Hello,

We build light aircraft and sell them to sightseeing and air-taxi operators. Several of them want a small piloted electric passenger multicopter for short hops across a bay or a city. Please design one for us. We plan to build 100 a year.

It carries two people of 80 kg each, pilot included, on hops of up to 8 km at 90 km/h, with 10 minutes in the air on one charge. Aim for 940 kg empty and 1,100 kg at take-off, on a 700 V supply, with 185 kW drawn in hover. It parks on stands 10.5 m square and goes through a hangar door 3.2 m high. Passengers walk up to it, so no blade may pass lower than 2.1 m above the ground.

Losing any one motor, battery or supply unit must still leave a controlled landing; the authority will hold us to that under its special condition for small VTOL aircraft. A touchdown at 1 m/s must leave nothing bent. It works in rain, and stands outside in side gusts of 35 m/s.

Each stand has a DC charger of 800 V and 125 A, and a cooling cart with one supply and one return hose. The charger's inlet has an 84 mm square flange with four M5 screws, 64 mm apart each way, and needs a 58 mm hole. Batteries must be exchangeable at the operator's own base.

The build cost should stay under 450,000 euros. We have our own machining, sheet-metal, welding, composite and assembly shops, and regular suppliers for castings, forgings, profiles, plastics, rubber, glazing, heat treatment, electronics and finishing.

Kind regards

# The design

**What has to be lifted, and what may fail**

The target of 1,100 kg is 10.8 kN of weight. A metal airframe, which the cost aim favours, will exceed it, so I size the lift for 1,270 kg, or 12.5 kN. Four load cases shape the aircraft: full thrust on every rotor, one supply lost in flight, a hard touchdown, and a gust on the parked fins.

**How many rotors fit on the stand**

| Layout in a 10.5 m square | For | Against |
|---|---|---|
| 4 rotors of about 5 m | least hover power | one dead motor ends control |
| 8 rotors of about 3.4 m | about a fifth less ideal power than 12 | 1.8 times the torque per motor; with one dead and its opposite stopped, six carry 33% more |
| **12 rotors of 2.2 m** | the same failure leaves ten, with 20% more on average; 1,200 equal lift units a year | more parts, more hover power |

I take twelve. They span 9.4 m, and the closest tips pass 70 mm apart. Six turn each way. All control comes from rotor speed, so nothing tilts.

The rotors sit above the cabin. Their plane is 2.34 m up, and the pitched blades reach down to about 2.3 m.

**Carrying twelve motors on four arms**

Twelve straight arms would need 48 m of spar. Four diagonal arms that each fork to three pods need 31 m.

At 1,790 N a rotor, the outermost screws of an arm's root see 1.79 kN × 10.3 m = 18.4 kN m, with no relief from the pods' weight. The 120 x 140 mm spar, with a 4 mm doubler on each flange and its screw holes taken out, then reaches about 160 MPa. 6061-T6 yields at 240 MPa, but at only about 110 MPa beside a weld. So this frame is bolted and bonded between 7075 plates, not welded. The longest branch carries 3.6 kN m at its outer root screw, about 112 MPa. Fatigue at the spars' tapped holes and in the blades' roots isn't worked out yet, and may govern both.

Beads inside the extrusions give the M10 screws 12 mm of metal, where a plain wall has 2 or 2.5 mm. The roof beams reuse the branch profile.

**A lift unit without gears**

Hover takes about 94 N m a rotor at some 1,450 rpm, and full thrust 160 N m at 1,900 rpm. A direct-drive motor rated at 125 N m, with a peak of 200 N m, covers hover. Full thrust draws on the peak, and how long the winding can stand that heat has to be worked out. A reducer would allow a smaller motor, but adds twelve gear sets that can seize.

- **Bearings:** two 7007 angular-contact bearings. A 700 N wave spring preloads them, so the upper one carries about 2.5 kN at full thrust. Its shield's four M6 screws take about 620 N each.
- **Mount:** four M8 screws from the side hold the motor in its bracket. Thrust and torque together load the two hardest-worked ones with about 2 kN each.
- **Blades:** a blade of about 1.6 kg pulls outward with some 28 kN at 1,900 rpm. Two close-fitting M8 bolts in double shear see about 140 MPa.
- **Cooling:** 1 kW of loss warms 0.12 m³/s of air by 7 K. The upper shield is closed against rain.

**Keeping the lift when a supply dies**

Four packs of 14 kWh each feed a distribution box, and fused ties join the boxes. Hover draws about 280 A. With one pack lost, the other three give 93 A each against a rating of 130 A.

A box could feed the three rotors of one arm. Its loss would then upset the aircraft by one rotor's thrust × 11.6 m. Instead it feeds a corner rotor and the two shorter-reach rotors of the opposite arm, which leaves about 1.5 m.

Three flight computers share the control. Each motor board has two of them on separate leads.

**Cabin and batteries**

Side by side, each person would have one door. In tandem, each has a door on both sides. The packs stand behind a bulkhead, aft of the rotor centre, and balance the people ahead of it. If the 80 kg passenger leaves the rear seat, the balance moves about 35 mm, which front and rear rotors trim with 1 to 2% of thrust.

The cabin frame is welded from laser-cut plate, tube and bent beams. It hangs from the rotor frame on four M12 bolts. The whole 21.5 kN of thrust, evenly shared, is 5.4 kN a bolt.

**Landing on springs**

The legs are hardened steel tubes plugged into steel cross tubes. Front and rear legs splay apart, and the skid ties their feet together. I estimate that they stay elastic to about 3.5 g.

Each skid carries two 8 mm mooring plates, one ahead of the front leg and one ahead of the skid fin, because friction alone doesn't hold the parked aircraft in a 35 m/s gust. If one plate takes the whole 5.3 kN, on a line that falls at 45°, it bends to about 145 MPa.

**Fins that hang from pods**

Two fins under the rear inner pods steady the heading. A 35 m/s gust puts about 0.4 kN on each. A milled hanger takes this past the inverter to the motor housing, so the thin cap and the inverter's feet carry none of it. The tailplane belongs to the fuselage and stops 39 mm short of the fins, because they move with the arms.

**Materials and processes at 100 aircraft a year**

Carbon skins would save mass, but cost hours of lay-up on every aircraft. The cost aim decides for aluminium.

| Family | Material | Process | What it asks of the shape |
|---|---|---|---|
| Spars, skids, tailplane | 6061-T6 | extruded, sawn | constant section |
| Cabin frames, ribs, mooring plates | 6061-T6 | laser | flat pieces |
| Keel and bay beams | 5052-H32 | laser, bent | 4 mm inside radius |
| Skins, fairings, fins | 5052-H32, 0.6 to 0.8 mm | pressed | halves without undercuts |
| Centre plates, gussets | 7075-T6 | laser, drilled, routed | flat outline |
| Blades, 3,600 a year | 7075-T6 | forged, root ground | 5° draft, two hands |
| Hubs | 7075-T6 | milled | open pockets |
| Rotor shafts | 42CrMo4 | turned, ground | two chuckings |
| Legs, cross tubes | 42CrMo4 | sawn or bent, hardened | constant tube |
| Spinners, 1,200 a year | ASA | moulded | blade slots widen to the rim |
| Fork and centre covers | ASA | thermoformed | open shells |
| Skid tips, knee caps | PA12 | sintered | free form, no tool |

Frameless motors, inverters, packs, boxes, computers, seats and glazing are bought.

**Cables, assembly and service**

Each pod gets one 14 mm power cable and two 8 mm data cables. They rise through grommets in the roof and run inside the arms. Vent hoses lead from the packs out through the belly.

The cabin frame is welded first; cross tubes, the cockpit's equipment, lower skins, legs and skids follow. The other equipment, doors and glazing go in next, then the rotor frame, the lift units and, last, the propellers. With the cowl off and the leads unplugged, four screws free a motor. A pack leaves through the bulkhead and the rear doorway, after the rear seat and a hatch with twenty screws.

**Check against the brief**

| Target | Verdict |
|---|---|
| Two people of 80 kg | met: full thrust is 1.7 times the estimated weight |
| 940 kg empty, 1,100 kg at take-off | missed: about 1,110 and 1,270 kg estimated; the price of aluminium. Question to the buyer: may this mass and the hover power stand? Carbon skins and fairings can't close the gap, for the aluminium ones weigh less than 100 kg in all |
| 700 V | met: packs and motors are made for 700 V, inverters and boxes for 800 V |
| 185 kW in hover | missed: about 196 kW at the higher mass; 185 kW needs about 1,220 kg |
| 10 minutes | to be tested; hover alone needs 33 of 56 kWh |
| 8 km at 90 km/h | to be tested |
| 10.5 m stand, 3.2 m door | met: 9.4 m and 2.8 m |
| Blades above 2.1 m | met: about 2.3 m |
| One motor, battery or supply lost | missed, and with it the authority's special condition, until the lift units have more in reserve, then to be tested; with a box lost, the hardest-worked rotor needs an estimated 1,640 of 1,790 N, a thin margin. Inverters, fuses and feeds must grow, so that the motors can use more of their 200 N m, which the fixed blades take only above 1,900 rpm; how far has to be worked out, and the motors' winding, arms and blades checked for that speed |
| 1 m/s touchdown | to be tested by drop |
| Rain | to be tested |
| 35 m/s gust | missed until the aircraft is moored, then to be tested; flutter of fins and arms is not worked out and needs a ground vibration test. About 4.5 kN on the fuselage's side and 0.8 kN on the fins can slide the empty aircraft, which friction holds with some 4.4 kN, so its four mooring plates must be tied to ground anchors that hold 7.5 kN each |
| Charger and cooling cart | fit met: the 58 mm hole, the screw pattern and two couplings are on one plate, and the inlet takes 800 V and 125 A. Charging isn't shown: the packs' supplier must confirm that a full pack stays within 800 V |
| Battery exchange at the base | slow, and not met until the packs can be lifted safely: each pack weighs 62 kg and the rear seat comes out first. A table level with the battery floor must take the pack as it slides out through the bulkhead, and a hoist that reaches through the rear doorway must lift it from there by the two eyes on its lid. Both have to be worked out: the pack rises some 400 mm to clear the doorway's sloping edge, which leaves the hoist's arm and hook about 170 mm between the eyes and the roof beams |
| 450,000 euros | not costed: bought parts, material and shop hours have to be priced; served by aluminium, shared profiles and one lift unit used twelve times |

The model that follows still has 35 kW inverters, and neither table nor hoist for the packs. I won't release it until all three, and the open sums above, are settled; mass and hover power wait for the buyer's answer.

design.py (build123d, millimetres) builds the pieces and their assembly, and ends with product, the parts list, where each made piece names the folder of its shop programs. Its other words: bodies: what moves as one, the first standing still; joins: how the copies of a body hold; joints: a tree, each at 0 in the pose drawn; stops: copies that meet at the end of a range; cables: drawn only; order: each copy with the way it comes from, and how far; show: about six seconds of the product at work; carries: the load of its use; yearly: how many are made in a year; spec: the ratings, loads, sizes and flows of such a product; drives: what moves each axis; tools: tool points with their payload; balances: it walks, flies, swims or balances. Part 1 of 5:

FILE: design.py
"""X runs aft, y to starboard, z up."""

import contextlib
import copy
import functools
import itertools
import math
from bisect import bisect
from typing import NamedTuple

from build123d import *
from build123d.topology.two_d import BRep_Builder


# ---------------------------------------------------------------- common sizes and features
BOND = 0.1  # glue line
EDGE_BREAK = 0.2  # on both faces of every trimmed or pierced edge of a pressed piece, by hand and before painting; it isn't drawn
PITCH = {3: 0.5, 4: 0.7, 5: 0.8, 6: 1, 8: 1.25, 10: 1.5, 12: 1.75}
CLEAR = {3: 3.4, 4: 4.5, 5: 5.5, 6: 6.6, 8: 9, 10: 11, 12: 13}
UP, DOWN, AFT, FORE, STARBOARD, PORT = (0, 0, 1), (0, 0, -1), (1, 0, 0), (-1, 0, 0), (0, 1, 0), (0, -1, 0)
ON_BASE, HANGING = (Align.CENTER, Align.CENTER, Align.MIN), (Align.CENTER, Align.CENTER, Align.MAX)


class Bore(NamedTuple):
    """A drilled hole. With thread, it is tapped that deep, and d is the thread's size."""
    at: tuple
    along: tuple
    d: float
    depth: float
    thread: float = 0

    @property
    def drill(self):
        return round(self.d - PITCH[self.d] + 0.01, 1) if self.thread else self.d


def drill(bores):
    """Cuts holes in the part that is being built."""
    tools = []
    for bore in bores:
        way = Vector(bore.along)
        mouth = Plane(Vector(bore.at) - way, z_dir=way)
        tools.append(Solid.make_cylinder(bore.drill / 2, bore.depth + 1, mouth))
        if bore.thread:
            tools.append(Solid.make_cylinder(bore.d / 2, bore.thread + 1, mouth))
    add(tools, mode=Mode.SUBTRACT)


def polar(radius, angle):
    return radius * math.cos(math.radians(angle)), radius * math.sin(math.radians(angle))


def circle_of(radius, count, first=0):
    return [polar(radius, first + 360 * k / count) for k in range(count)]


def shape_of(outline):
    """A face from its corners, (x, y) or (x, y, radius)."""
    with BuildSketch() as sketch:
        with BuildLine():
            Polyline(*(p[:2] for p in outline), close=True)
        make_face()
        for x, y, radius in (p for p in outline if len(p) > 2 and p[2]):
            fillet(sketch.vertices().sort_by_distance((x, y, 0))[0], radius)
    face = sketch.face()
    return face if face.normal_at().Z > 0 else -face


def turned(profile, bores=()):
    """A round piece from its (radius, z) corners."""
    with BuildPart() as part:
        revolve(Plane.XZ * shape_of(profile), Axis.Z)
        if bores:
            drill(bores)
    return part.part


def plate(face, thickness, bores=()):
    """A flat piece on z = 0."""
    with BuildPart() as part:
        extrude(face, amount=thickness, dir=UP)
        if bores:
            drill(bores)
    return part.part


def length_of(section, start, end, bores=()):
    """A length of profile along x."""
    with BuildPart() as part:
        extrude(Plane.YZ.offset(start) * section, amount=end - start, dir=AFT)
        if bores:
            drill(bores)
    return part.part


def mirrored(shape, about=Plane.XZ):
    with BuildPart() as part:
        add(shape)
        mirror(about=about, mode=Mode.REPLACE)
    return part.part


def tube_section(d, wall):
    with BuildSketch() as ring:
        Circle(d / 2)
        Circle(d / 2 - wall, mode=Mode.SUBTRACT)
    return ring.face()


def bent_section(path, thickness, radius):
    """Sheet whose middle runs through the points of path, with this inside radius at each bend."""
    with BuildSketch() as section:
        with BuildLine():
            FilletPolyline(*path, radius=radius + thickness / 2)
        trace(line_width=thickness)
    return section.sketch


# ---------------------------------------------------------------- standard parts
CAP_HEAD = {3: (5.5, 3, 2.5), 4: (7, 4, 3), 5: (8.5, 5, 4), 6: (10, 6, 5), 8: (13, 8, 6), 10: (16, 10, 8), 12: (18, 12, 10)}  # across, high, key
BUTTON_HEAD = {4: (7.6, 2.2, 2.5), 6: (10.5, 3.3, 4), 8: (14, 4.4, 5)}
LOCK_NUT = {5: (8, 4.7, 6.2), 8: (13, 6.8, 9.2), 10: (16, 8.4, 11.4)}  # across flats, hexagon's height, height
FLANGE_NUT = (6, 10, 6, 14.2, 1.1)  # DIN 6923: thread, across flats, height, across the flange, its edge
ANCHOR_NUT = {4: (12, 5), 6: (22, 7), 8: (28, 9), 10: (34, 11)}  # across the flange, height
GROMMET_WALL, GROMMET_LIP = 3, 2


def make_screw(d, length, button=False):
    across, high, key = (BUTTON_HEAD if button else CAP_HEAD)[d]
    head = [(across / 2, 0.15 * high), (0.42 * across, 0.55 * high), (0.6 * key, high)] if button else [(across / 2, 0.9 * high), (across / 2 - 0.09 * high, high)]
    with BuildPart() as screw:
        add(turned([(0, -length), (d / 2 - 0.5, -length), (d / 2, 0.5 - length), (d / 2, 0), (across / 2, 0), *head, (0, high)]))
        with BuildSketch(Plane.XY.offset(high)):
            RegularPolygon(key / 2, 6, major_radius=False)
        extrude(amount=-0.55 * high, mode=Mode.SUBTRACT)
    return screw.part


def make_nut(d):
    flats, hexagon, high = LOCK_NUT[d]
    with BuildPart() as nut:
        with BuildSketch():
            RegularPolygon(flats / 2, 6, major_radius=False)
        extrude(amount=hexagon)
        Cylinder(0.45 * flats, high, align=ON_BASE)
        Hole(d / 2)
    return nut.part


def make_flange_nut():
    d, flats, high, across, edge = FLANGE_NUT
    with BuildPart() as nut:
        with BuildSketch():
            RegularPolygon(flats / 2, 6, major_radius=False)
        extrude(amount=high)
        add(turned([(0, 0), (across / 2, 0), (across / 2, edge), (0.45 * flats, 2 * edge), (0, 2 * edge)]))
        Hole(d / 2)
    return nut.part


def make_anchor_nut(d):
    across, high = ANCHOR_NUT[d]
    return turned([(d / 2, 0), (across / 2, 0), (across / 2, 1.2), (0.8 * d, 1.2), (0.8 * d, high), (d / 2, high)])


def make_grommet(hole, sheet):
    """It sits in a sheet that lies on z = 0."""
    bore, seat, lip = hole / 2 - GROMMET_WALL, hole / 2, hole / 2 + GROMMET_LIP
    return turned([(bore, -GROMMET_LIP), (lip, -GROMMET_LIP), (lip, 0), (seat, 0), (seat, sheet), (lip, sheet), (lip, sheet + GROMMET_LIP), (bore, sheet + GROMMET_LIP)])


def box_section(width, height, wall):
    with BuildSketch() as section:
        Rectangle(width, height)
        Rectangle(width - 2 * wall, height - 2 * wall, mode=Mode.SUBTRACT)
    return section.face()


# ---------------------------------------------------------------- the fuselage's outer shape
# Lines as (x, value). The side view gives z
NOSE_X = -2675
TOP_LINE = [(NOSE_X, 945), (-2655, 1025), (-2595, 1118), (-2500, 1228), (-2310, 1412), (-2030, 1645), (-1745, 1850), (-1440, 2018), (-1150, 2042), (-300, 2042), (500, 2012),
            (920, 1992), (1685, 1955), (2235, 1905), (2850, 1850)]
KEEL_LINE = [(NOSE_X, 945), (-2662, 855), (-2615, 765), (-2520, 660), (-2390, 565), (-2210, 475), (-2000, 390), (-1800, 342), (-1500, 327), (-880, 322), (-410, 335), (-220, 385),
             (-95, 460), (160, 666), (440, 872), (820, 1025), (1260, 1140), (1760, 1280), (2515, 1470), (2850, 1560)]
WAIST_LINE = [(NOSE_X, 945), (-2300, 960), (-1800, 1010), (-900, 1120), (0, 1270), (900, 1500), (1800, 1630), (2850, 1720)]
HALF_WIDTH = [(NOSE_X, 0), (-2655, 100), (-2595, 195), (-2500, 280), (-2310, 390), (-2030, 495), (-1745, 565), (-1400, 620), (-900, 650), (-300, 645), (300, 605), (900, 530),
              (1500, 420), (2100, 295), (2850, 135)]
FULL_ABOVE = [(NOSE_X, 2), (-2300, 2.1), (-1700, 2.4), (-1000, 2.8), (500, 3), (2850, 3)]  # 2 is an ellipse, 4 nearly square
FULL_BELOW = [(NOSE_X, 2), (-2300, 2.3), (-1750, 3.1), (-900, 3.5), (300, 3.8), (1300, 3.8), (2850, 3)]
CHIN_DROP, CHIN_FULL = [(-2450, 108), (-2235, 72), (-2000, 34), (-1800, 6), (-1650, 0)], [(-2450, 1), (-2235, 0.8), (-1850, 0), (-1650, 0)]  # the belly's lip stands off the nose
SPONSON = [(-2330, 380), (-1755, 825), (-1335, 935), (-490, 1008), (-205, 975), (340, 835), (-200, 370), (-2330, 330)]  # the raised flank, clockwise
SPONSON_PROUD, SPONSON_BEVEL = 50, 120
CREASES = [((-210, 1070), (2600, 1470)), ((445, 1500), (2700, 1700))]
CREASE_PROUD, CREASE_SPREAD = 16, 150
PYLON_TOP, PYLON_HALF = 2050, [(-450, 330), (600, 330), (1200, 240), (1500, 150), (1720, 60)]
PYLON_FADE = (1380, 1720)
HULL_POINTS, HULL_BAND = 40, 3  # points on half a section; sections to a strip of the surface


def along(line, x):
    """The value at x of a fair curve through the points of a line; it never overshoots them."""
    line, x = [(math.sqrt(u - NOSE_X), v) for u, v in line], math.sqrt(x - NOSE_X)  # so that the nose ends round
    k = min(max(bisect([p[0] for p in line], x) - 1, 0), len(line) - 2)

    def rate(i):
        i = min(max(i, 0), len(line) - 2)
        return (line[i + 1][1] - line[i][1]) / (line[i + 1][0] - line[i][0])

    p, q = (2 * a * b / (a + b) if a * b > 0 else 0 for a, b in ((rate(k - 1), rate(k)), (rate(k), rate(k + 1))))
    (x0, a), (x1, b) = line[k], line[k + 1]
    h = x1 - x0
    t = min(max((x - x0) / h, 0), 1)
    return (1 + 2 * t) * (1 - t) ** 2 * a + t * (1 - t) ** 2 * h * p + t * t * (3 - 2 * t) * b + t * t * (t - 1) * h * q


def ramp(v, soft=0.3):
    """0 below 0, 1 above 1, straight between, with rounded knees."""
    def knee(u):
        return max(u, 0) if abs(u) >= soft else (u + soft) ** 2 / (4 * soft)

    return knee(v) - knee(v - 1)


def relief(x, z):
    """How far the sponson and the tail's creases stand out of the flank."""
    proud = SPONSON_PROUD
    for (x0, z0), (x1, z1) in zip(SPONSON, SPONSON[1:] + SPONSON[:1]):
        proud *= ramp(((x - x0) * (z1 - z0) - (z - z0) * (x1 - x0)) / math.hypot(x1 - x0, z1 - z0) / SPONSON_BEVEL) if x0 != x1 else 1
    for (x0, z0), (x1, z1) in CREASES:
        off = (z - z0 - (x - x0) * (z1 - z0) / (x1 - x0)) / CREASE_SPREAD
        proud += CREASE_PROUD * ramp((x - x0) / 400) * (ramp(1 + off, 0.2) - ramp(off, 0.2))
    return proud


def half_section(x, chin):
    """Evenly spaced points of the starboard half of a section, from keel to crown."""
    half, mid, top = along(HALF_WIDTH, x), along(WAIST_LINE, x), along(TOP_LINE, x)
    halves = ((mid - along(KEEL_LINE, x) + chin * along(CHIN_DROP, x), along(FULL_BELOW, x) + chin * along(CHIN_FULL, x)), (top - mid, along(FULL_ABOVE, x)))
    fine = []
    for k in range(721):
        across, up = math.sin(k * math.pi / 720), -math.cos(k * math.pi / 720)
        high, n = halves[up > 0]
        r = (abs(across) ** n + abs(up) ** n) ** (-1 / n)
        fine.append((half * r * across, mid + high * r * up))
    run = [0, *itertools.accumulate(math.dist(a, b) for a, b in zip(fine, fine[1:]))]
    points = []
    for k in range(HULL_POINTS + 1):
        s = run[-1] * k / HULL_POINTS
        i = min(bisect(run, s) - 1, len(run) - 2)
        y, z = (a + (b - a) * (s - run[i]) / (run[i + 1] - run[i]) for a, b in zip(fine[i], fine[i + 1]))
        y += relief(x, z) * ramp(y / half * 2 - 0.6)
        if z > mid and x > PYLON_HALF[0][0]:
            z += (PYLON_TOP - top) * (1 - ramp((x - PYLON_FADE[0]) / (PYLON_FADE[1] - PYLON_FADE[0]))) * ramp((along(PYLON_HALF, x) - y) / 170 + 0.6)
        points.append(Vector(x, y, z))
    return points


@functools.cache
def hull_grid(chin):
    """Rows of (point, outward normal) on the starboard half."""
    stations = [NOSE_X + (0.25 + 1.65 * k) ** 2 for k in range(16)] + list(range(-1970, 2900, 80))
    rows = [half_section(x, chin) for x in stations if not chin or -2450 < x < 300]
    grid = []
    for i, row in enumerate(rows):
        before, after = rows[max(i - 1, 0)], rows[min(i + 1, len(rows) - 1)]
        ring = [Vector(row[1].X, -row[1].Y, row[1].Z), *row, Vector(row[-2].X, -row[-2].Y, row[-2].Z)]
        grid.append([(p, (ring[k + 2] - ring[k]).cross(after[k] - before[k]).normalized()) for k, p in enumerate(row)])
    return grid


@functools.cache
def hull_rings(depth, chin):
    """The sections that lie depth inside the outer shape."""
    wires = []
    for i, row in enumerate(grid := hull_grid(chin)):
        half = [p - n * depth for p, n in row]
        if i in (0, len(grid) - 1):
            half = [Vector(half[HULL_POINTS // 2].X, p.Y, p.Z) for p in half]
        ring = half + [Vector(p.X, -p.Y, p.Z) for p in half[-2:0:-1]]
        wires.append(Wire([Edge.make_spline(ring, periodic=True, parameters=list(range(len(ring) + 1)))]))
    return wires


@functools.cache
def hull_bands(depth, chin=False):
    rings = hull_rings(depth, chin)
    return [Shell.make_loft(rings[k:k + HULL_BAND + 1]).face() for k in range(0, len(rings) - 1, HULL_BAND)]


@functools.cache
def hull_body(depth, chin=False):
    rings = hull_rings(depth, chin)
    return Solid(Shell([*hull_bands(depth, chin), Face(rings[0]), Face(rings[-1])]))


@functools.cache
def hull_layer(outer, inner, chin=False):
    """The wall between two depths."""
    ends = [Shell.make_loft([hull_rings(outer, chin)[k], hull_rings(inner, chin)[k]], ruled=True).face() for k in (0, -1)]
    return Solid(Shell([*hull_bands(outer, chin), *hull_bands(inner, chin), *ends]))


def flank(x, z, depth=0):
    """The point of the starboard flank at x and z, with its outward normal."""
    point, normal = max(hull_body(depth).find_intersection_points(Axis((x, 0, z), STARBOARD)), key=lambda hit: hit[0].Y)
    return point, normal if normal.Y > 0 else -normal


def lining(plane, thickness, depth, reach=5000, chin=False):
    """For a flat piece that lies on a plane: its greatest radius at each angle round the plane's origin, if both its faces stay inside the hull at that depth."""
    faces = []
    for level in (0, thickness):
        cut = hull_body(depth, chin).intersect(Face.make_rect(reach, reach, plane.offset(level))).edges()
        points = [plane.to_local_coords(p) for edge in cut for p in edge.positions(deflection=0.004)]
        ring = sorted((math.atan2(p.Y, p.X), p.X, p.Y) for p in points)
        ring = [ring[0], *(b for a, b in zip(ring, ring[1:]) if b[0] - a[0] > 1e-7)]
        faces.append([(ring[-1][0] - math.tau, *ring[-1][1:]), *ring, (ring[0][0] + math.tau, *ring[0][1:])])

    def radius(angle):
        c, s = polar(1, angle)
        pairs = (ring[(k := bisect(ring, (math.atan2(s, c),))) - 1:k + 1] for ring in faces)
        return min((x0 * y1 - x1 * y0) / (c * (y1 - y0) - s * (x1 - x0)) for (_, x0, y0), (_, x1, y1) in pairs)

    return radius


def polar_face(radius, step=1.5):
    """The face inside a closed line that is given as a radius for each angle."""
    return Face(Wire([Edge.make_spline([Vector(*polar(radius(k * step), k * step)) for k in range(round(360 / step))], periodic=True)]))


# ---------------------------------------------------------------- lift unit: z = 0 is the frame's middle plane, +x points to the arm
FRAME_Z = 2180
POD_R, POD_FLOOR, POD_SEAM, POD_TOP, COWL_T = 170, -177, -105, 82, 0.8
CAP_CORNER, CAP_TAPER, CAP_INLET = 23, 5, 130
COWL_SLOT, COWL_WINDOW = (10, -72), (29, -36)  # half angle and lower edge of the slots for spar and cables, both open to the top
ROTOR_R, BLADE_Z, BLADES = 1100, 160, 3
SPINNER_R, SPINNER_Z, SPINNER_T, SPINNER_RIM, SPINNER_LEAN, SPINNER_FLANK, SPINNER_TIP, SPINNER_SLOT = 166, 91, 2.5, 23, 14, 200, 65, 46
# The motor
HOUSING_HALF, HOUSING_R, HOUSING_BORE, FIN_R, FIN_T, FIN_ANGLES = 75, 124, 236, 150, 3, [a for a in range(40, 321, 10) if a % 90]
TIE_R, TIE_BOSS, TIE_SPOTS = 130, 16, circle_of(130, 4)
FOOT_X, FOOT_Y, FOOT_W, FOOT_Z, FOOT_SCREW_X = 140, 38, 18, 55, 130
STATOR_D, STATOR_BORE, STACK_Z, STACK_H, WINDING_H = 240, 196, -47, 50, 15
MAGNET_D, MAGNET_BORE, SEAT_PLAY = 194, 176, 0.04
BEARING_BORE, BEARING_D, BEARING_W = 35, 62, 14  # 7007
BEARING_Z = HOUSING_HALF - BEARING_W
SHIELD_R, SHIELD_T, SHIELD_PILOT, SHIELD_BOSS, SHIELD_LIP, SHIELD_WINDOW, SHIELD_WINDOW_R = 138, 4, 2.5, 37, 27, 50, 82
SPRING_D, SPRING_BORE, SPRING_H, SPRING_FREE = 61, 54, 4, 7
SHAFT_END, SHAFT_COLLAR, SHAFT_FLANGE, FLANGE_Z, FLANGE_T, SPIGOT_H, SHAFT_BORE, SHAFT_BORE_DEPTH = -88, 21, 42, 118, 14, 10, 18, 175
SHAFT_MOUTH = (22, 78)  # above the keyway the bore is wider
THREAD_PITCH, RELIEF_Z, RELIEF_W, RELIEF_R = 1.5, -75.5, 3, 16.4
KEY_W, KEY_H, KEY_DEEP, KEY_L, KEY_Z = 10, 8, 5, 56, 29.5
CARRIER_WEB, CARRIER_RIM, CARRIER_HUB, CARRIER_LIP = 5, 3, 27, 90
SENSOR_MAGNET, HOLDER, HOLDER_SPIGOT = (8, 3), (16, 12), (10, 6)  # across and long
BACKPLATE_T, HUB_Z = 2, FLANGE_Z + FLANGE_T + 2
HUB_TOP, HUB_ARM, HUB_W, HUB_BOLTS = 178, 108, 64, circle_of(32, 6, 30)
ROOT_R, ROOT_W, ROOT_T, ROOT_BOLTS, POCKET_W = 46, 44, 20, (62, 92), 46
NIP, BLADE_BOLT, BLADE_BOLT_L, BLADE_BOLT_SHANK = 0.05, 8, 43, 30
BRACKET_T, CHEEK_T, CHEEK_X, BRACKET_LEG, BRACKET_LEG_T, BRACKET_SCREWS = 10, 7, 120, 66, 10, ((185, 45), (203, -45))
SPAR_END = FOOT_X + BRACKET_T
STANDOFF_H, STANDOFF_STUD = 70, 14
INVERTER_R, INVERTER_Z, INVERTER_H, SINK_FINS, BLOWER_HUB = 112, -150, 34, 36, (30, 18)
BOARD_D, BOARD_T, BOARD_HOLES, SENSOR_GAP = 96, 1.6, circle_of(41, 3, 90), 2.6  # from the magnet to the board; the sensor is 1.2 high
BOARD_Z, BOARD_PLUGS = SHAFT_END - HOLDER[1] - SENSOR_GAP - BOARD_T, (-7, 7)
SPAR_H, BRANCH_W, BRANCH_WALL, MAIN_W, MAIN_WALL, BEAD_W, BEAD_H = 140, 50, 2, 120, 2.5, 18, 12

TIE_BORES = [Bore((x, y, s * HOUSING_HALF), (0, 0, -s), 6, 18, 14) for x, y in TIE_SPOTS for s in (1, -1)]
FOOT_HALF = FOOT_Y + FOOT_W / 2
FOOT_BORES = [Bore((FOOT_SCREW_X, s * FOOT_HALF, z), (0, -s, 0), 8, FOOT_W + 5, FOOT_W + 2.5) for s in (1, -1) for z in (-FOOT_Z, FOOT_Z)]
HOUSING_RAW_BORE = HOUSING_BORE - 2


def housing_section():
    with BuildSketch() as section:
        Circle(HOUSING_R)
        for angle in FIN_ANGLES:
            with Locations(polar((FIN_R + HOUSING_R) / 2 - 1, angle)):
                SlotOverall(FIN_R - HOUSING_R + 2, FIN_T, rotation=angle)
        with PolarLocations(TIE_R - 4, len(TIE_SPOTS)):
            SlotOverall(TIE_BOSS + 8, TIE_BOSS)
        with Locations(*((FOOT_X, y) for y in (-FOOT_Y, FOOT_Y))):
            RectangleRounded(36, FOOT_W, 1, align=(Align.MAX, Align.CENTER))
        Circle(HOUSING_RAW_BORE / 2, mode=Mode.SUBTRACT)
    return section.face()


STATOR_SEAT = (STATOR_D + SEAT_PLAY) / 2
HOUSING_UPPER = [(STATOR_SEAT + 0.5, HOUSING_HALF), (STATOR_SEAT, HOUSING_HALF - 0.5), (STATOR_SEAT, STACK_Z), (HOUSING_BORE / 2, STACK_Z)]
HOUSING_LOWER = [(HOUSING_BORE / 2, 4 - HOUSING_HALF), (STATOR_SEAT, 4 - HOUSING_HALF), (STATOR_SEAT, 0.5 - HOUSING_HALF), (STATOR_SEAT + 0.5, -HOUSING_HALF)]


def make_motor_housing():
    with BuildPart() as housing:
        extrude(housing_section(), amount=HOUSING_HALF, both=True)
        add(turned([(0, HOUSING_HALF), *HOUSING_UPPER, *HOUSING_LOWER, (0, -HOUSING_HALF)]), mode=Mode.SUBTRACT)
        drill(TIE_BORES + FOOT_BORES)
    return housing.part


# The upper bearing takes the thrust. The lower one slides in its seat, where a wave spring keeps both preloaded, hot or cold
REGISTER = STATOR_D / 2 - 0.03  # 0.1 of play in the housing
BEARING_SEAT, SLIDING_SEAT = BEARING_D / 2 - 0.02, BEARING_D / 2 + 0.015  # 0.04 tight, so that it grips when warm; 0.03 of play
SHIELD_RIM = [(REGISTER - 0.5, -SHIELD_PILOT), (REGISTER, 0.5 - SHIELD_PILOT), (REGISTER, 0), (SHIELD_R, 0)]
SHIELD_OUTSIDE = [(SHIELD_BOSS - 0.5, -BEARING_W), (SHIELD_BOSS, 0.5 - BEARING_W), (SHIELD_BOSS, -9), (85, -SHIELD_PILOT), *SHIELD_RIM, (SHIELD_R, SHIELD_T)]
SHIELD_INSIDE = [(BEARING_SEAT + 0.5, -BEARING_W), (BEARING_SEAT, 0.5 - BEARING_W), (BEARING_SEAT, 0), (SHIELD_LIP, 0), (SHIELD_LIP, SHIELD_T)]
SHIELD_BORES = [Bore((x, y, SHIELD_T), DOWN, CLEAR[6], SHIELD_T + 3) for x, y in TIE_SPOTS]
LOWER_T, LOWER_HUB, LOWER_BOSS, BEARING_FLOAT = 3, SPRING_H + 3, 21, 0.5
CLIP_T, CLIP_GROOVE, CLIP_SLOT, CLIP_W, CLIP_LUG, CLIP_GAP, CLIP_HOLE = 2, 65, 2.15, 5.5, 7.3, 8, 2.5  # DIN 472, 62 x 2
CLIP_Z = -BEARING_W - BEARING_FLOAT - CLIP_T
LOWER_OUTSIDE = [(SHIELD_BOSS - 0.5, -LOWER_BOSS), (SHIELD_BOSS, 0.5 - LOWER_BOSS), (SHIELD_BOSS, -8), (52, -SHIELD_PILOT), *SHIELD_RIM, (SHIELD_R, LOWER_T)]
LOWER_BACK = [(SHIELD_BOSS - 1, LOWER_HUB), (SHIELD_BOSS + 3, LOWER_T)]
LOWER_INSIDE = [(SLIDING_SEAT + 0.5, -LOWER_BOSS), (SLIDING_SEAT, 0.5 - LOWER_BOSS), (SLIDING_SEAT, SPRING_H), (SHIELD_LIP, SPRING_H), (SHIELD_LIP, LOWER_HUB)]
LOWER_BORES = [Bore((x, y, LOWER_T), DOWN, d, LOWER_T + 4) for spots, d in ((TIE_SPOTS, CLEAR[6]), (circle_of(SHIELD_WINDOW_R, 6), SHIELD_WINDOW)) for x, y in spots]


def make_end_shield():
    """It is closed, and keeps the rain off the winding."""
    return turned(SHIELD_OUTSIDE + SHIELD_INSIDE[::-1], SHIELD_BORES)


def make_lower_end_shield():
    with BuildPart() as shield:
        add(turned(LOWER_OUTSIDE + LOWER_BACK[::-1] + LOWER_INSIDE[::-1], LOWER_BORES))
        with Locations((0, 0, CLIP_Z)):
            Cylinder(CLIP_GROOVE / 2, CLIP_SLOT, align=ON_BASE, mode=Mode.SUBTRACT)
    return shield.part


def make_circlip():
    """It keeps the spring from pushing the lower bearing out of its seat while the shaft is not in."""
    outer, eye = CLIP_GROOVE / 2, CLIP_GAP / 2 + CLIP_HOLE
    with BuildSketch() as ring:
        Circle(outer)
        with Locations((0, -0.2 * CLIP_W)):
            Circle(outer - 0.8 * CLIP_W, mode=Mode.SUBTRACT)
        with Locations((0, -outer)):
            RectangleRounded(2 * (eye + CLIP_HOLE), 2 * CLIP_LUG, 1)
            Rectangle(CLIP_GAP, 4 * CLIP_LUG, mode=Mode.SUBTRACT)
        Circle(outer, mode=Mode.INTERSECT)
        with Locations(*((side * eye, CLIP_LUG - CLIP_HOLE - outer) for side in (1, -1))):
            Circle(CLIP_HOLE / 2, mode=Mode.SUBTRACT)
    return plate(ring.face(), CLIP_T)


def make_wave_spring():
    return plate(tube_section(SPRING_D, (SPRING_D - SPRING_BORE) / 2), SPRING_H)


JOURNAL = BEARING_BORE / 2
RING_SEAT = JOURNAL + 0.007  # m5 under the inner rings
SHAFT_TOP = FLANGE_Z + FLANGE_T + SPIGOT_H
SHAFT_LOWER = [(JOURNAL - 1.2, SHAFT_END), (JOURNAL, SHAFT_END + 1.2), (RING_SEAT, RELIEF_Z + RELIEF_W), (RING_SEAT, HOUSING_HALF), (SHAFT_COLLAR, HOUSING_HALF), (SHAFT_COLLAR, FLANGE_Z - 3),
               (SHAFT_COLLAR + 3, FLANGE_Z), (SHAFT_FLANGE, FLANGE_Z)]
SHAFT_UPPER = [(JOURNAL - 0.8, SHAFT_TOP), (JOURNAL, SHAFT_TOP - 0.8), (JOURNAL, FLANGE_Z + FLANGE_T), (SHAFT_FLANGE, FLANGE_Z + FLANGE_T)]
SHAFT_BORES = [Bore((x, y, FLANGE_Z + FLANGE_T), DOWN, 8, FLANGE_T + 5, FLANGE_T + 2.5) for x, y in HUB_BOLTS]
HOLDER_SEAT = Bore((0, 0, SHAFT_END), UP, HOLDER_SPIGOT[0], HOLDER_SPIGOT[1] + 1)


def key_outline(width=KEY_W):
    with BuildSketch() as slot:
        SlotOverall(KEY_L + width - KEY_W, width, rotation=90)
    return slot.face()


def make_rotor_shaft():
    relief = [(JOURNAL, RELIEF_Z), (RELIEF_R, RELIEF_Z), (RELIEF_R, RELIEF_Z + RELIEF_W)]
    with BuildPart() as shaft:
        add(turned([(0, SHAFT_END), *SHAFT_LOWER[:2], *relief, *SHAFT_LOWER[2:], *SHAFT_UPPER[::-1], (0, SHAFT_TOP)]))
        drill([Bore((0, 0, SHAFT_TOP), DOWN, SHAFT_BORE, SHAFT_BORE_DEPTH), Bore((0, 0, SHAFT_TOP), DOWN, *SHAFT_MOUTH), HOLDER_SEAT, *SHAFT_BORES])
        extrude(Plane.YZ.offset(JOURNAL - KEY_DEEP) * Pos(0, KEY_Z) * key_outline(KEY_W + 0.02), amount=KEY_H, mode=Mode.SUBTRACT)
    return shaft.part


def make_key():
    with BuildPart() as key:
        extrude(Plane.YZ * key_outline(), amount=KEY_H)
    return key.part


STACK_TOP, HUB_SEAT = STACK_Z + STACK_H, JOURNAL + 0.035
CARRIER_OUTSIDE = [(SHAFT_COLLAR + 1, BEARING_Z), (CARRIER_HUB, BEARING_Z - 3), (CARRIER_HUB, STACK_TOP + 4), (CARRIER_HUB + 4, STACK_TOP), (MAGNET_BORE / 2 - 1, STACK_TOP),
                   ((MAGNET_BORE - SEAT_PLAY) / 2, STACK_TOP - 1), ((MAGNET_BORE - SEAT_PLAY) / 2, STACK_Z), (CARRIER_LIP, STACK_Z), (CARRIER_LIP, STACK_Z - 2)]
CARRIER_CUP = [(MAGNET_BORE / 2 - CARRIER_RIM, STACK_Z - 2), (MAGNET_BORE / 2 - CARRIER_RIM, STACK_TOP - CARRIER_WEB - 3), (MAGNET_BORE / 2 - CARRIER_RIM - 3, STACK_TOP - CARRIER_WEB)]
CARRIER_BORE = [(HUB_SEAT + 0.5, BEARING_Z), (HUB_SEAT, BEARING_Z - 0.5), (HUB_SEAT, STACK_TOP - CARRIER_WEB)]
CARRIER_BORES = [Bore((x, y, STACK_TOP), DOWN, 36, 7) for x, y in circle_of(56, 6, 30)]
KEYWAY_TO = JOURNAL - KEY_DEEP + KEY_H + 0.3


def make_magnet_carrier():
    with BuildPart() as carrier:
        add(turned(CARRIER_OUTSIDE + CARRIER_CUP + CARRIER_BORE[::-1], CARRIER_BORES))
        Box(KEYWAY_TO, KEY_W + 0.04, 2 * BEARING_Z, align=(Align.MIN, Align.CENTER, Align.CENTER), mode=Mode.SUBTRACT)
    return carrier.part


SPACER_L, SPACER_BORE = STACK_TOP - CARRIER_WEB + BEARING_Z, BEARING_BORE + 0.1


def make_shaft_spacer():
    return turned([(SPACER_BORE / 2 + 0.4, 0), (SHAFT_COLLAR, 0), (SHAFT_COLLAR, SPACER_L), (SPACER_BORE / 2 + 0.4, SPACER_L), (SPACER_BORE / 2, SPACER_L - 0.4), (SPACER_BORE / 2, 0.4)])


def make_stator():
    outer, inner = STATOR_D / 2, STATOR_BORE / 2
    low, high = STACK_Z - WINDING_H, STACK_TOP + WINDING_H
    windings = [[(inner, stack), (inner + 2, stack), (inner + 2, end - 4 * up), (inner + 6, end), (outer - 9, end), (outer - 5, end - 4 * up), (outer - 5, stack), (outer, stack)]
                for stack, end, up in ((STACK_Z, low, -1), (STACK_TOP, high, 1))]
    return turned(windings[0] + windings[1][::-1])


def make_magnet_ring():
    bore, outer = MAGNET_BORE / 2, MAGNET_D / 2
    return turned([(bore + 0.7, 0), (outer, 0), (outer, STACK_H), (bore + 0.7, STACK_H), (bore, STACK_H - 0.7), (bore, 0.7)])


def make_bearing_ring(outer):
    middle = (BEARING_BORE + BEARING_D) / 4
    a, b = (middle + 0.05, BEARING_D / 2) if outer else (JOURNAL, middle - 0.05)
    return turned([(a, 0), (b, 0), (b, BEARING_W), (a, BEARING_W)])


def make_shaft_nut():
    """KM7, with four slots for a hook or socket; its face bears on z = 0."""
    with BuildPart() as nut:
        add(turned([(JOURNAL, 0), (22, 0), (26, 2.3), (26, 8), (JOURNAL, 8)]))
        with PolarLocations(26, 4):
            Box(4, 5, 20, mode=Mode.SUBTRACT)
    return nut.part


HOLDER_R, SPIGOT_R = HOLDER[0] / 2, HOLDER_SPIGOT[0] / 2 - 0.03
HOLDER_STEM = [(SPIGOT_R - 0.5, HOLDER_SPIGOT[1]), (SPIGOT_R, HOLDER_SPIGOT[1] - 0.5), (SPIGOT_R, 0), (HOLDER_R, 0), (HOLDER_R, -HOLDER[1])]
MAGNET_SEAT = Bore((0, 0, -HOLDER[1]), UP, SENSOR_MAGNET[0] + 0.1, SENSOR_MAGNET[1])


def make_magnet_holder():
    """It keeps the sensor's magnet 9 away from the steel shaft, which would short its field. z = 0 is the shaft's end."""
    return turned([(0, HOLDER_SPIGOT[1]), *HOLDER_STEM, (0, -HOLDER[1])], [MAGNET_SEAT])


def make_sensor_magnet():
    with BuildPart() as magnet:
        Cylinder(SENSOR_MAGNET[0] / 2, SENSOR_MAGNET[1], align=ON_BASE)
    return magnet.part


def make_standoff():
    with BuildPart() as standoff:
        with BuildSketch():
            RegularPolygon(5, 6, major_radius=False)
        extrude(amount=STANDOFF_H)
        Cylinder(3, STANDOFF_STUD, align=HANGING)
        drill([Bore((0, 0, STANDOFF_H), DOWN, 6, 15)])
    return standoff.part


STANDOFF_Z, INVERTER_TOP = -HOUSING_HALF - LOWER_T - STANDOFF_H, INVERTER_Z + INVERTER_H
DC_SOCKET, PHASE_SOCKET, GATE_SOCKET = (82, 52), (-SHIELD_WINDOW_R, 0), (0, -75)


def make_inverter():
    """Its blower draws air through the cap, and drives it out through the heat sink, up between the motor's fins and out under the spinner's rim.
    750 W from the motor and 250 W from the inverter warm 0.12 m3/s by 7 K."""
    with BuildPart() as case:
        with Locations((0, 0, INVERTER_Z)):
            Cylinder(INVERTER_R, INVERTER_H, align=ON_BASE)
            Cylinder(*BLOWER_HUB, align=HANGING)  # the blower's vanes aren't drawn
            with PolarLocations(INVERTER_R - 1, SINK_FINS):
                Box(INVERTER_R - CAP_INLET / 2 - 3, FIN_T, INVERTER_Z - POD_FLOOR - COWL_T, align=(Align.MAX, Align.CENTER, Align.MAX))
        with BuildSketch(Plane.XY.offset(POD_FLOOR + COWL_T)):
            with PolarLocations(TIE_R - 9, len(TIE_SPOTS)):
                SlotOverall(32, 14)
        extrude(amount=STANDOFF_Z - POD_FLOOR - COWL_T)
        with Locations(*((x, y, INVERTER_TOP) for x, y in BOARD_HOLES)):
            Cylinder(3.5, BOARD_Z - INVERTER_TOP, align=ON_BASE)
        with Locations(*((x, y, INVERTER_TOP) for x, y in (DC_SOCKET, PHASE_SOCKET, GATE_SOCKET))):
            Box(26, 22, 12, align=ON_BASE)
        drill([Bore((x, y, STANDOFF_Z), DOWN, CLEAR[6], 80) for x, y in TIE_SPOTS] + [Bore((x, y, BOARD_Z), DOWN, 3, 9) for x, y in BOARD_HOLES])
    return case.part


def make_motor_board():
    with BuildPart() as board:
        Cylinder(BOARD_D / 2, BOARD_T, align=ON_BASE)
        with Locations(*BOARD_HOLES):
            Hole(1.6)
    return board.part


BRACKET_PLAY = 0.5  # between each sawn end and the spar's flange, for the scatter of saw and extrusion; the legs' bonded faces and screws carry the load
BRACKET_HALF, LEG_Y = SPAR_H / 2 - BRANCH_WALL - BRACKET_PLAY, BRANCH_W / 2 - BRANCH_WALL - BOND
CHEEK_IN = FOOT_HALF + 0.05
CHEEK_OUT = CHEEK_IN + CHEEK_T
BRACKET_SECTION = [(FOOT_X, -CHEEK_IN), (CHEEK_X + 1, -CHEEK_IN), (CHEEK_X, -CHEEK_IN - 1), (CHEEK_X, -CHEEK_OUT), (SPAR_END, -CHEEK_OUT, 4), (SPAR_END, -LEG_Y), (SPAR_END + BRACKET_LEG - 2, -LEG_Y),
                   (SPAR_END + BRACKET_LEG, 1 - LEG_Y), (SPAR_END + BRACKET_LEG, BRACKET_LEG_T - LEG_Y), (SPAR_END, BRACKET_LEG_T - LEG_Y, 2)]
BRACKET_SECTION += [(x, -y, *r) for x, y, *r in BRACKET_SECTION[::-1]]
BRACKET_BORES = [Bore((FOOT_SCREW_X, s * CHEEK_OUT, z), (0, -s, 0), CLEAR[8], CHEEK_T + 1) for s in (1, -1) for z in (-FOOT_Z, FOOT_Z)] + [
    Bore((x, s * LEG_Y, z), (0, -s, 0), 8, BRACKET_LEG_T + 5, BRACKET_LEG_T + 2.5) for x, z in BRACKET_SCREWS for s in (1, -1)]


def make_motor_bracket():
    """It stays in the spar. With the cowl off, the four screws in its cheeks free the motor."""
    with BuildPart() as bracket:
        extrude(shape_of(BRACKET_SECTION), amount=BRACKET_HALF, both=True)
        drill(BRACKET_BORES)
    return bracket.part


COWL_SEAM_GAP, BRIDGE_HALF, BRIDGE_LOW = 0.2, COWL_WINDOW[0] - 0.2, 36
BAFFLE_IN, BAFFLE_GAP, BAFFLE_Z = FIN_R + 1.5, 34, -50


def wedge(angle):
    return shape_of([(0, 0), polar(2 * POD_R, -angle), polar(2 * POD_R, angle)])


def make_pod_cowl():
    with BuildPart() as cowl:
        extrude(Plane.XY.offset(POD_SEAM) * tube_section(2 * POD_R, COWL_T), amount=POD_TOP - POD_SEAM)
        for angle, low in (COWL_SLOT, COWL_WINDOW, (math.degrees(COWL_SEAM_GAP / 2 / POD_R), POD_SEAM)):
            extrude(Plane.XY.offset(low) * wedge(angle), amount=POD_TOP - low, mode=Mode.SUBTRACT)
    return cowl.part


BRIDGE_NOTCH = math.degrees(math.asin((BRANCH_W / 2 + 0.05) / (POD_R - COWL_T)))


def make_cowl_bridge():
    """It stays on the spar, and fills the cowl's slot above the cables"""
    with BuildPart() as bridge:
        extrude(Plane.XY.offset(BRIDGE_LOW) * (tube_section(2 * POD_R, COWL_T) & wedge(BRIDGE_HALF)), amount=POD_TOP - BRIDGE_LOW, dir=UP)
        extrude(wedge(BRIDGE_NOTCH), amount=SPAR_H / 2 + 0.05, mode=Mode.SUBTRACT)
    return bridge.part


def make_air_baffle():
    """It shuts the gap between the fins' tips and the cowl"""
    outer = POD_R - COWL_T - 0.05
    return plate((tube_section(2 * outer, outer - BAFFLE_IN) - wedge(BAFFLE_GAP)).face(), COWL_T)


def spun(inside, thickness, bores=()):
    """Sheet laid over a mandrel whose corners are (radius, z, corner radius)."""
    with BuildPart() as part:
        with BuildSketch(Plane.XZ):
            with BuildLine():
                add(mandrel_line(inside))
                offset(amount=thickness, side=Side.RIGHT, closed=False, mode=Mode.ADD)
                ends = [v for v in vertices() if sum(v in e.vertices() for e in edges()) == 1]
                ends.sort(key=lambda v: v.X)
                Line(ends[0], ends[1])
                Line(ends[2], ends[3])
            make_face()
        revolve(axis=Axis.Z)
        drill(bores)
    return part.part


def mandrel_line(inside):
    with BuildLine() as line:
        FilletPolyline(*(p[:2] for p in inside), radius=[p[2] for p in inside[1:-1]])
    return line.wire()


CAP_H = POD_SEAM - POD_FLOOR - COWL_T - BOND
CAP_MANDREL = [(CAP_INLET / 2, 0), (POD_R - COWL_T - CAP_H * math.tan(math.radians(CAP_TAPER)), 0, CAP_CORNER), (POD_R - COWL_T, CAP_H)]
CAP_BORES = [Bore((x, y, -COWL_T), UP, CLEAR[6], 3) for x, y in TIE_SPOTS]


def make_pod_cap():
    return spun(CAP_MANDREL, COWL_T, CAP_BORES)


def spinner_rim(depth, z):
    """Radius of the spinner's cone at the height z, depth inside it."""
    return SPINNER_R - depth / math.cos(math.radians(SPINNER_LEAN)) - (z - SPINNER_Z) * math.tan(math.radians(SPINNER_LEAN))


def spinner_body(depth=0.0):
    start = Vector(spinner_rim(0, SPINNER_Z + SPINNER_RIM), SPINNER_Z + SPINNER_RIM)
    flank = start - Vector(*polar(SPINNER_FLANK, SPINNER_LEAN))
    turn = math.degrees(math.acos(-flank.X / (SPINNER_FLANK - SPINNER_TIP)))
    tip = flank + Vector(*polar(SPINNER_FLANK - SPINNER_TIP, turn))
    with BuildPart() as body:
        with BuildSketch(Plane.XZ):
            with BuildLine():
                side = CenterArc(flank, SPINNER_FLANK - depth, SPINNER_LEAN, turn - SPINNER_LEAN)
                crown = CenterArc(tip, SPINNER_TIP - depth, turn, 90 - turn)
                Polyline(crown @ 1, (0, SPINNER_Z), (spinner_rim(depth, SPINNER_Z), SPINNER_Z), side @ 0)
            make_face()
        revolve(axis=Axis.Z)
    return body.part


def spinner_slots():
    """The three blades' slots, which widen toward the rim for the mould."""
    half = SPINNER_SLOT / 2
    slot = shape_of([(-half - 3, SPINNER_Z - 1), (half + 3, SPINNER_Z - 1), (half, BLADE_Z + 18, 14), (-half, BLADE_Z + 18, 14)])
    return [Rot(Z=360 * k / BLADES) * Solid.extrude(Plane.YZ.offset(HUB_ARM - 10) * slot, (SPINNER_R, 0, 0)) for k in range(BLADES)]


def rim_screws(depth):
    """Where the spinner's screws cross the cone that lies depth inside it, and the way they point."""
    z = SPINNER_Z + SPINNER_RIM / 2 + 1
    out, up = polar(1, SPINNER_LEAN)
    return [((*polar(spinner_rim(0, z) - depth * out, a), z - depth * up), (*polar(-out, a), -up)) for a in (60, 180, 300)]


SPINNER_BORES = [Bore(at, way, CLEAR[4], SPINNER_T + 1) for at, way in rim_screws(0)]


def make_spinner():
    with BuildPart() as spinner:
        add(spinner_body())
        add(spinner_body(SPINNER_T), mode=Mode.SUBTRACT)
        add(spinner_slots(), mode=Mode.SUBTRACT)
        drill(SPINNER_BORES)
    return spinner.part


# The backplate is drawn as it is spun, hollow side up, with z = 0 on the shaft's flange
BACKPLATE_IN, BACKPLATE_Z = SPINNER_T + 0.05 + BACKPLATE_T, FLANGE_Z + FLANGE_T
BACKPLATE_MANDREL = [(JOURNAL + 0.1, 0), (SHAFT_FLANGE + 10, 0, 20), (spinner_rim(BACKPLATE_IN, SPINNER_Z + SPINNER_RIM), BACKPLATE_Z - SPINNER_Z - SPINNER_RIM, 4),
                     (spinner_rim(BACKPLATE_IN, SPINNER_Z + 2), BACKPLATE_Z - SPINNER_Z - 2)]
# Rain that enters at the blades' slots drains outside the motor; the same holes take the balance weights
BACKPLATE_DRAINS = circle_of(142, 6, 30)
BACKPLATE_BORES = [*(Bore((x, y, -BACKPLATE_T), UP, CLEAR[8], 4) for x, y in HUB_BOLTS), *(Bore((x, y, 8), UP, CLEAR[5], 12) for x, y in BACKPLATE_DRAINS),
                   *(Bore((x, -y, BACKPLATE_Z - z), (u, -v, -w), CLEAR[4], 4) for (x, y, z), (u, v, w) in rim_screws(SPINNER_T))]


def make_backplate():
    return spun(BACKPLATE_MANDREL, BACKPLATE_T, BACKPLATE_BORES)


ROOT_SPOTS = [polar(r, 360 * k / BLADES) for k in range(BLADES) for r in ROOT_BOLTS]
HUB_BORE, POCKET_R = BEARING_BORE + 0.08, 7


def hub_outline():
    crotch = HUB_W / 2 / math.sin(math.pi / BLADES)
    corners = [(HUB_ARM, -HUB_W / 2, 8), (HUB_ARM, HUB_W / 2, 8), (*polar(crotch, 180 / BLADES), 60)]
    return shape_of([(*tuple(Vector(x, y).rotate(Axis.Z, 360 * k / BLADES))[:2], r) for k in range(BLADES) for x, y, r in corners])

def hub_half(thickness, tapped):
    """z = 0 is the plane of the blades. The half lies below it and stops short of it, so that the bolts clamp the roots."""
    with BuildPart() as half:
        extrude(Plane.XY.offset(-NIP) * hub_outline(), amount=thickness - NIP, dir=DOWN)
        with BuildSketch():
            with PolarLocations(ROOT_R - POCKET_R, BLADES):
                RectangleRounded(HUB_ARM, POCKET_W, POCKET_R, align=(Align.MIN, Align.CENTER))
        extrude(amount=-ROOT_T / 2, mode=Mode.SUBTRACT)
        drill([Bore((0, 0, 0), DOWN, HUB_BORE, thickness), *(Bore((x, y, 0), DOWN, CLEAR[8], thickness) for x, y in HUB_BOLTS),
               *(Bore((x, y, 0), DOWN, BLADE_BOLT, thickness, thickness * tapped) for x, y in ROOT_SPOTS)])
    return half.part


def make_lower_hub():
    return hub_half(BLADE_Z - HUB_Z, True)


def make_upper_hub():
    return hub_half(HUB_TOP - BLADE_Z, False)


def make_blade_bolt():
    """Its ground shank lies in both shear planes."""
    with BuildPart() as bolt:
        add(make_screw(BLADE_BOLT, BLADE_BOLT_L))
        extrude(tube_section(BLADE_BOLT + 1, 0.515), amount=BLADE_BOLT_SHANK, dir=DOWN, mode=Mode.SUBTRACT)
    return bolt.part


BLADE_ROWS = [(ROOT_R, ROOT_W - 3, 2, 1.9, 0, 0), (ROOT_R + 1, ROOT_W, ROOT_T, ROOT_T, 0, 0), (HUB_ARM + 4, ROOT_W, ROOT_T, ROOT_T, 0, 0), (135, 38, 24, 7, 0, 0), (172, 38, 23, 4, 8, 0),
              (215, 66, 18, 2.4, 20, -3), (290, 108, 13, 1.8, 20, -9), (380, 120, 10.5, 1.8, 18, -11), (550, 108, 8, 1.8, 15, -9), (750, 88, 6, 1.8, 12.5, -6), (950, 66, 4.5, 1.8, 10.5, -5),
              (1060, 46, 3.5, 1.8, 9.5, -8), (ROTOR_R, 20, 2.2, 1.8, 9.5, -16)]
AIRFOIL = [(0.08, 0.62), (0.3, 1), (0.55, 0.82), (0.8, 0.4)]  # part of the chord, part of the thickness
CAMBER, FORGE_DRAFT = 0.3, 5
BLADE_BORES = [Bore((r, 0, ROOT_T / 2), DOWN, BLADE_BOLT, ROOT_T + 1) for r in ROOT_BOLTS]


def blade_face(row, side, hand):
    """The upper (1) or lower (-1) half of a section, from the leading edge to the trailing edge."""
    r, chord, thick, edge, pitch, sweep = row
    lean = max(edge / 2 * math.tan(math.radians(FORGE_DRAFT)), 0.3)
    crown = (thick - edge) / 2 * (1 + side * CAMBER * (r > POD_R + 10))

    def point(back, high):
        y = chord / 2 - back
        return Vector(r, hand * (y + sweep), y * math.tan(math.radians(pitch)) + side * high)

    face = [point(lean, edge / 2), *(point(chord * u, edge / 2 + crown * v) for u, v in AIRFOIL), point(chord - lean, edge / 2)]
    return [Edge.make_line(point(0, 0), face[0]), Edge.make_spline(face, parameters=[0, 1.2, 3, 5, 7, 8.6]), Edge.make_line(face[-1], point(chord, 0))]


def blade(hand):
    with BuildPart() as part:
        add(Solid.make_loft([Wire(blade_face(row, 1, hand) + blade_face(row, -1, hand)) for row in BLADE_ROWS], ruled=True))
        drill(BLADE_BORES)
    return part.part


def make_left_turning_blade():
    return blade(1)


def make_right_turning_blade():
    return blade(-1)


# ---------------------------------------------------------------- rotor frame: four arms on the diagonals, each forked to three pods
PODS = {"Corner": (3600, 3600), "Side": (1330, 3600), "Inner": (2710, 1480)}
FORK_XY = 2050
FORK_R = FORK_XY * math.sqrt(2)
BRANCH_L = {name: math.dist(xy, (FORK_XY, FORK_XY)) for name, xy in PODS.items()}
BRANCH_ANGLE = {name: math.degrees(math.atan2(y - FORK_XY, x - FORK_XY)) - 45 for name, (x, y) in PODS.items()}
ROOT_SECTION, FORK_SECTION, TIP_SECTION = (310, 250), (260, 200), (210, 150)  # width and depth of the fairings
FAIRING_T, COVER_T, COVER_SEAM, RIB_T = 0.6, 2, 0.2, 2
# Spars, doublers, plates, yokes
MAIN_START, SPAR_GAP, MAIN_BEAD_Y = 130, 70, 34
CENTRE_T, CENTRE_R, CENTRE_SCREWS, CENTRE_HOLE = 6, 440, (160, 290, 420), 180
DOUBLER_T, DOUBLER_FULL, DOUBLER_END, DOUBLER_TIP = 4, 700, 1600, 16
ROOT_HALF = SPAR_H / 2 + DOUBLER_T
GUSSET_T, GUSSET_R, GUSSET_SCREWS = 6, 222, (95, 200)
YOKE_W, YOKE, YOKE_X, YOKE_Y = 45, 30, (CENTRE_SCREWS[-1] + MAIN_BEAD_Y) / math.sqrt(2), (CENTRE_SCREWS[-1] - MAIN_BEAD_Y) / math.sqrt(2)  # a yoke shares one screw of each spar
POST_SPOTS, POST_D = [(x, y) for x in (-YOKE_X, YOKE_X) for y in (-120, 120)], 36
COVER_POST_D, FORK_POST_R, CENTRE_POST_R = 20, 148, 355
ROOF_HOLES, ROOF_HOLE_D = [(x, y) for x in (-25, 45) for y in (-35, 35)], 50
HUB_MOUTH, FORK_MOUTH, SIDE_MOUTH, LAP = 700, 340, 400, 70
SPINE_TIP, SPINE_ROOT, CROWN_X, CROWN = 1000, 520, -130, (570, 165, 62)
TIP_RIB, FORK_RIB, ROOT_RIB = 245, 300, 660
CABLE_Y, CABLE_HOLE, DRAIN_D = 64, 32, 6  # the cables' plugs pass the grommets


def spar_section(width, wall, beads):
    """A box with beads inside its top and bottom, which take the screws."""
    with BuildSketch() as section:
        RectangleRounded(width, SPAR_H, 1)
        Rectangle(width - 2 * wall, SPAR_H - 2 * wall, mode=Mode.SUBTRACT)
        with Locations(*((y, s * (SPAR_H / 2 - BEAD_H / 2 - 0.5)) for y in beads for s in (1, -1))):
            RectangleRounded(BEAD_W, BEAD_H - 1, 1)
    return section.face()


def branch_section():
    return spar_section(BRANCH_W, BRANCH_WALL, [0])


def main_section():
    return spar_section(MAIN_W, MAIN_WALL, [-MAIN_BEAD_Y, MAIN_BEAD_Y])


def bead_bores(spots):
    return [Bore((x, y, s * SPAR_H / 2), (0, 0, -s), 10, BEAD_H + 6, BEAD_H + 3) for x, y in spots for s in (1, -1)]


ROOT_SCREWS = [(r, y) for r in CENTRE_SCREWS for y in (-MAIN_BEAD_Y, MAIN_BEAD_Y)]
FORK_SCREWS = [(-r, y) for r in GUSSET_SCREWS for y in (-MAIN_BEAD_Y, MAIN_BEAD_Y)]
MAIN_BORES = bead_bores(ROOT_SCREWS + [(FORK_R + x, y) for x, y in FORK_SCREWS])
DOUBLER_BORES = [Bore((x, y, DOUBLER_T), DOWN, CLEAR[10], DOUBLER_T + 1) for x, y in ROOT_SCREWS]


def make_main_spar():
    return length_of(main_section(), MAIN_START, FORK_R - SPAR_GAP, MAIN_BORES)


def make_spar_doubler():
    """One lies on each flange of a main spar."""
    side = [(MAIN_START, MAIN_W / 2 - 1, 4), (DOUBLER_FULL, MAIN_W / 2 - 1, 400), (DOUBLER_END, DOUBLER_TIP / 2, 6)]
    return plate(shape_of(side + [(x, -y, r) for x, y, r in side[::-1]]), DOUBLER_T, DOUBLER_BORES)


def branch_bores(name):
    return bead_bores([(r, 0) for r in GUSSET_SCREWS]) + [
        Bore((BRANCH_L[name] - x, s * BRANCH_W / 2, z), (0, -s, 0), CLEAR[8], BRANCH_WALL + 1) for x, z in BRACKET_SCREWS for s in (1, -1)]


def branch_spar(name):
    """Along x, with the fork's middle at the origin."""
    return length_of(branch_section(), SPAR_GAP, BRANCH_L[name] - SPAR_END, branch_bores(name))


def make_corner_spar():
    return branch_spar("Corner")


def make_side_spar():
    return branch_spar("Side")


def make_inner_spar():
    return branch_spar("Inner")


def turn(point, angle):
    """A corner (x, y, ...) turned about the origin."""
    p = Vector(point[0], point[1]).rotate(Axis.Z, angle)
    return (p.X, p.Y, *point[2:])


def star(legs, crotch, tip=0):
    """The corners of legs (angle, half width, length) that meet at the origin."""
    corners, legs = [], sorted(legs)
    for (a, half, long), (b, other, _) in zip(legs, legs[1:] + legs[:1]):
        between = math.radians((b - a) % 360)
        corners += [turn((long, -half, tip), a), turn((long, half, tip), a), turn(((other + half * math.cos(between)) / math.sin(between), half, crotch), a)]
    return corners


GUSSET_SPOTS = FORK_SCREWS + [polar(r, angle) for angle in BRANCH_ANGLE.values() for r in GUSSET_SCREWS]
GUSSET_BORES = [Bore((x, y, GUSSET_T), DOWN, CLEAR[10], GUSSET_T + 1) for x, y in [*GUSSET_SPOTS, (0, 0)]]


def gusset_outline():
    return shape_of(star([(180, MAIN_W / 2, GUSSET_R), *((a, BRANCH_W / 2 + 12, GUSSET_R) for a in BRANCH_ANGLE.values())], 110, 10))


def make_fork_gusset():
    return plate(gusset_outline(), GUSSET_T, GUSSET_BORES)


ARM_ANGLES = (45, 135, 225, 315)
CENTRE_BORES = [Bore((*turn(p, a), CENTRE_T), DOWN, CLEAR[10], CENTRE_T + 1) for a in ARM_ANGLES for p in ROOT_SCREWS]


def centre_outline():
    with BuildSketch() as outline:
        add(shape_of(star([(a, MAIN_W / 2, CENTRE_R) for a in ARM_ANGLES], 300, 10)))
        Circle(CENTRE_HOLE / 2, mode=Mode.SUBTRACT)
    return outline.face()


def make_centre_plate():
    return plate(centre_outline(), CENTRE_T, CENTRE_BORES)


YOKE_HALF, YOKE_TOP = round(YOKE_Y + 20), FRAME_Z - ROOT_HALF - CENTRE_T
YOKE_BORES = [Bore((s * x, 0, YOKE / 2), DOWN, CLEAR[d], YOKE) for x, d in ((YOKE_Y, 10), (POST_SPOTS[-1][1], 12)) for s in (1, -1)]


def make_yoke():
    """It carries the cabin's weight from two roof posts to two main spars."""
    with BuildSketch() as section:
        Rectangle(YOKE_W, YOKE)
    return length_of(section.face(), -YOKE_HALF, YOKE_HALF, YOKE_BORES)


ROOF_BEAM_TOP = 2015
POST_FOOT = ROOF_BEAM_TOP - SPAR_H - 5  # a post goes through its roof beam, and is welded above and below
POST_L = YOKE_TOP - YOKE - POST_FOOT
POST_R, POST_BORE = POST_D / 2 - 0.1, Bore((0, 0, POST_L), DOWN, 12, 32, 26)


def make_roof_post():
    return turned([(0, 0), (POST_R - 1, 0), (POST_R, 1), (POST_R, POST_L - 1), (POST_R - 1, POST_L), (0, POST_L)], [POST_BORE])


MAST_PLATE_T = 6
COVER_POST_L = {"Fork": FORK_SECTION[1] / 2 + BOND - SPAR_H / 2 - GUSSET_T, "Centre": ROOT_SECTION[1] / 2 + BOND - ROOT_HALF - CENTRE_T}
COVER_POST_L["Mast"] = COVER_POST_L["Centre"] - MAST_PLATE_T
FORK_POSTS = [polar(FORK_POST_R, a) for a in (180, *BRANCH_ANGLE.values())]
CENTRE_POSTS, MAST_POSTS = ([polar(CENTRE_POST_R, a) for a in angles] for angles in ((135, 225), (45, 315)))


def cover_post_bores(name):
    return [Bore((0, 0, COVER_POST_L[name]), DOWN, 6, 19, 15)]


def cover_post(name):
    with BuildPart() as post:
        Cylinder(COVER_POST_D / 2, COVER_POST_L[name], align=ON_BASE)
        drill(cover_post_bores(name))
    return post.part


def make_fork_post():
    return cover_post("Fork")


def make_centre_post():
    return cover_post("Centre")


def make_mast_post():
    return cover_post("Mast")


def oval(size, depth):
    with BuildSketch() as section:
        SlotOverall(size[0] - 2 * depth, size[1] - 2 * depth)
    return section.face()


def fairing_rows(name):
    """Places along a fairing with their sections; it is straight where it laps into a cover."""
    if name == "Main":
        return [(HUB_MOUTH - LAP, ROOT_SECTION), (HUB_MOUTH + 20, ROOT_SECTION), (FORK_R - FORK_MOUTH - 20, FORK_SECTION), (FORK_R - FORK_MOUTH + LAP, FORK_SECTION)]
    straight = SIDE_MOUTH + 90 if name == "Side" else FORK_MOUTH + 20
    return [(FORK_MOUTH - LAP, FORK_SECTION), (straight, FORK_SECTION), (BRANCH_L[name] - TIP_RIB - 15, TIP_SECTION), (BRANCH_L[name] - 120, TIP_SECTION)]


FAIRING_FLAT = ROOT_SECTION[0] - ROOT_SECTION[1]


def fairing_body(name, depth=0.0, past=0):
    """The upper half of a fairing's solid: a flat strip between two quarter cones."""
    line = [(x + run, size[1] / 2 - depth) for (x, size), run in zip(fairing_rows(name), (-past, 0, 0, past))]
    profile = shape_of([*line, (line[-1][0], 0), (line[0][0], 0)])
    with BuildPart() as body:
        extrude(Plane.XZ * profile, amount=FAIRING_FLAT / 2, both=True)
        for side in (1, -1):
            revolve(Plane.XZ.offset(-side * FAIRING_FLAT / 2) * profile, Axis((0, side * FAIRING_FLAT / 2, 0), (-side, 0, 0)), 90)
    return body.part


def fairing_half(name):
    with BuildPart() as half:
        add(fairing_body(name))
        add(fairing_body(name, FAIRING_T, 1), mode=Mode.SUBTRACT)
        split(bisect_by=Plane.XY.offset(BOND / 2))
        if name != "Main":
            with Locations((BRANCH_L[name], 0)):
                Cylinder(POD_R + 1, 2 * FORK_SECTION[1], mode=Mode.SUBTRACT)
    return half.part
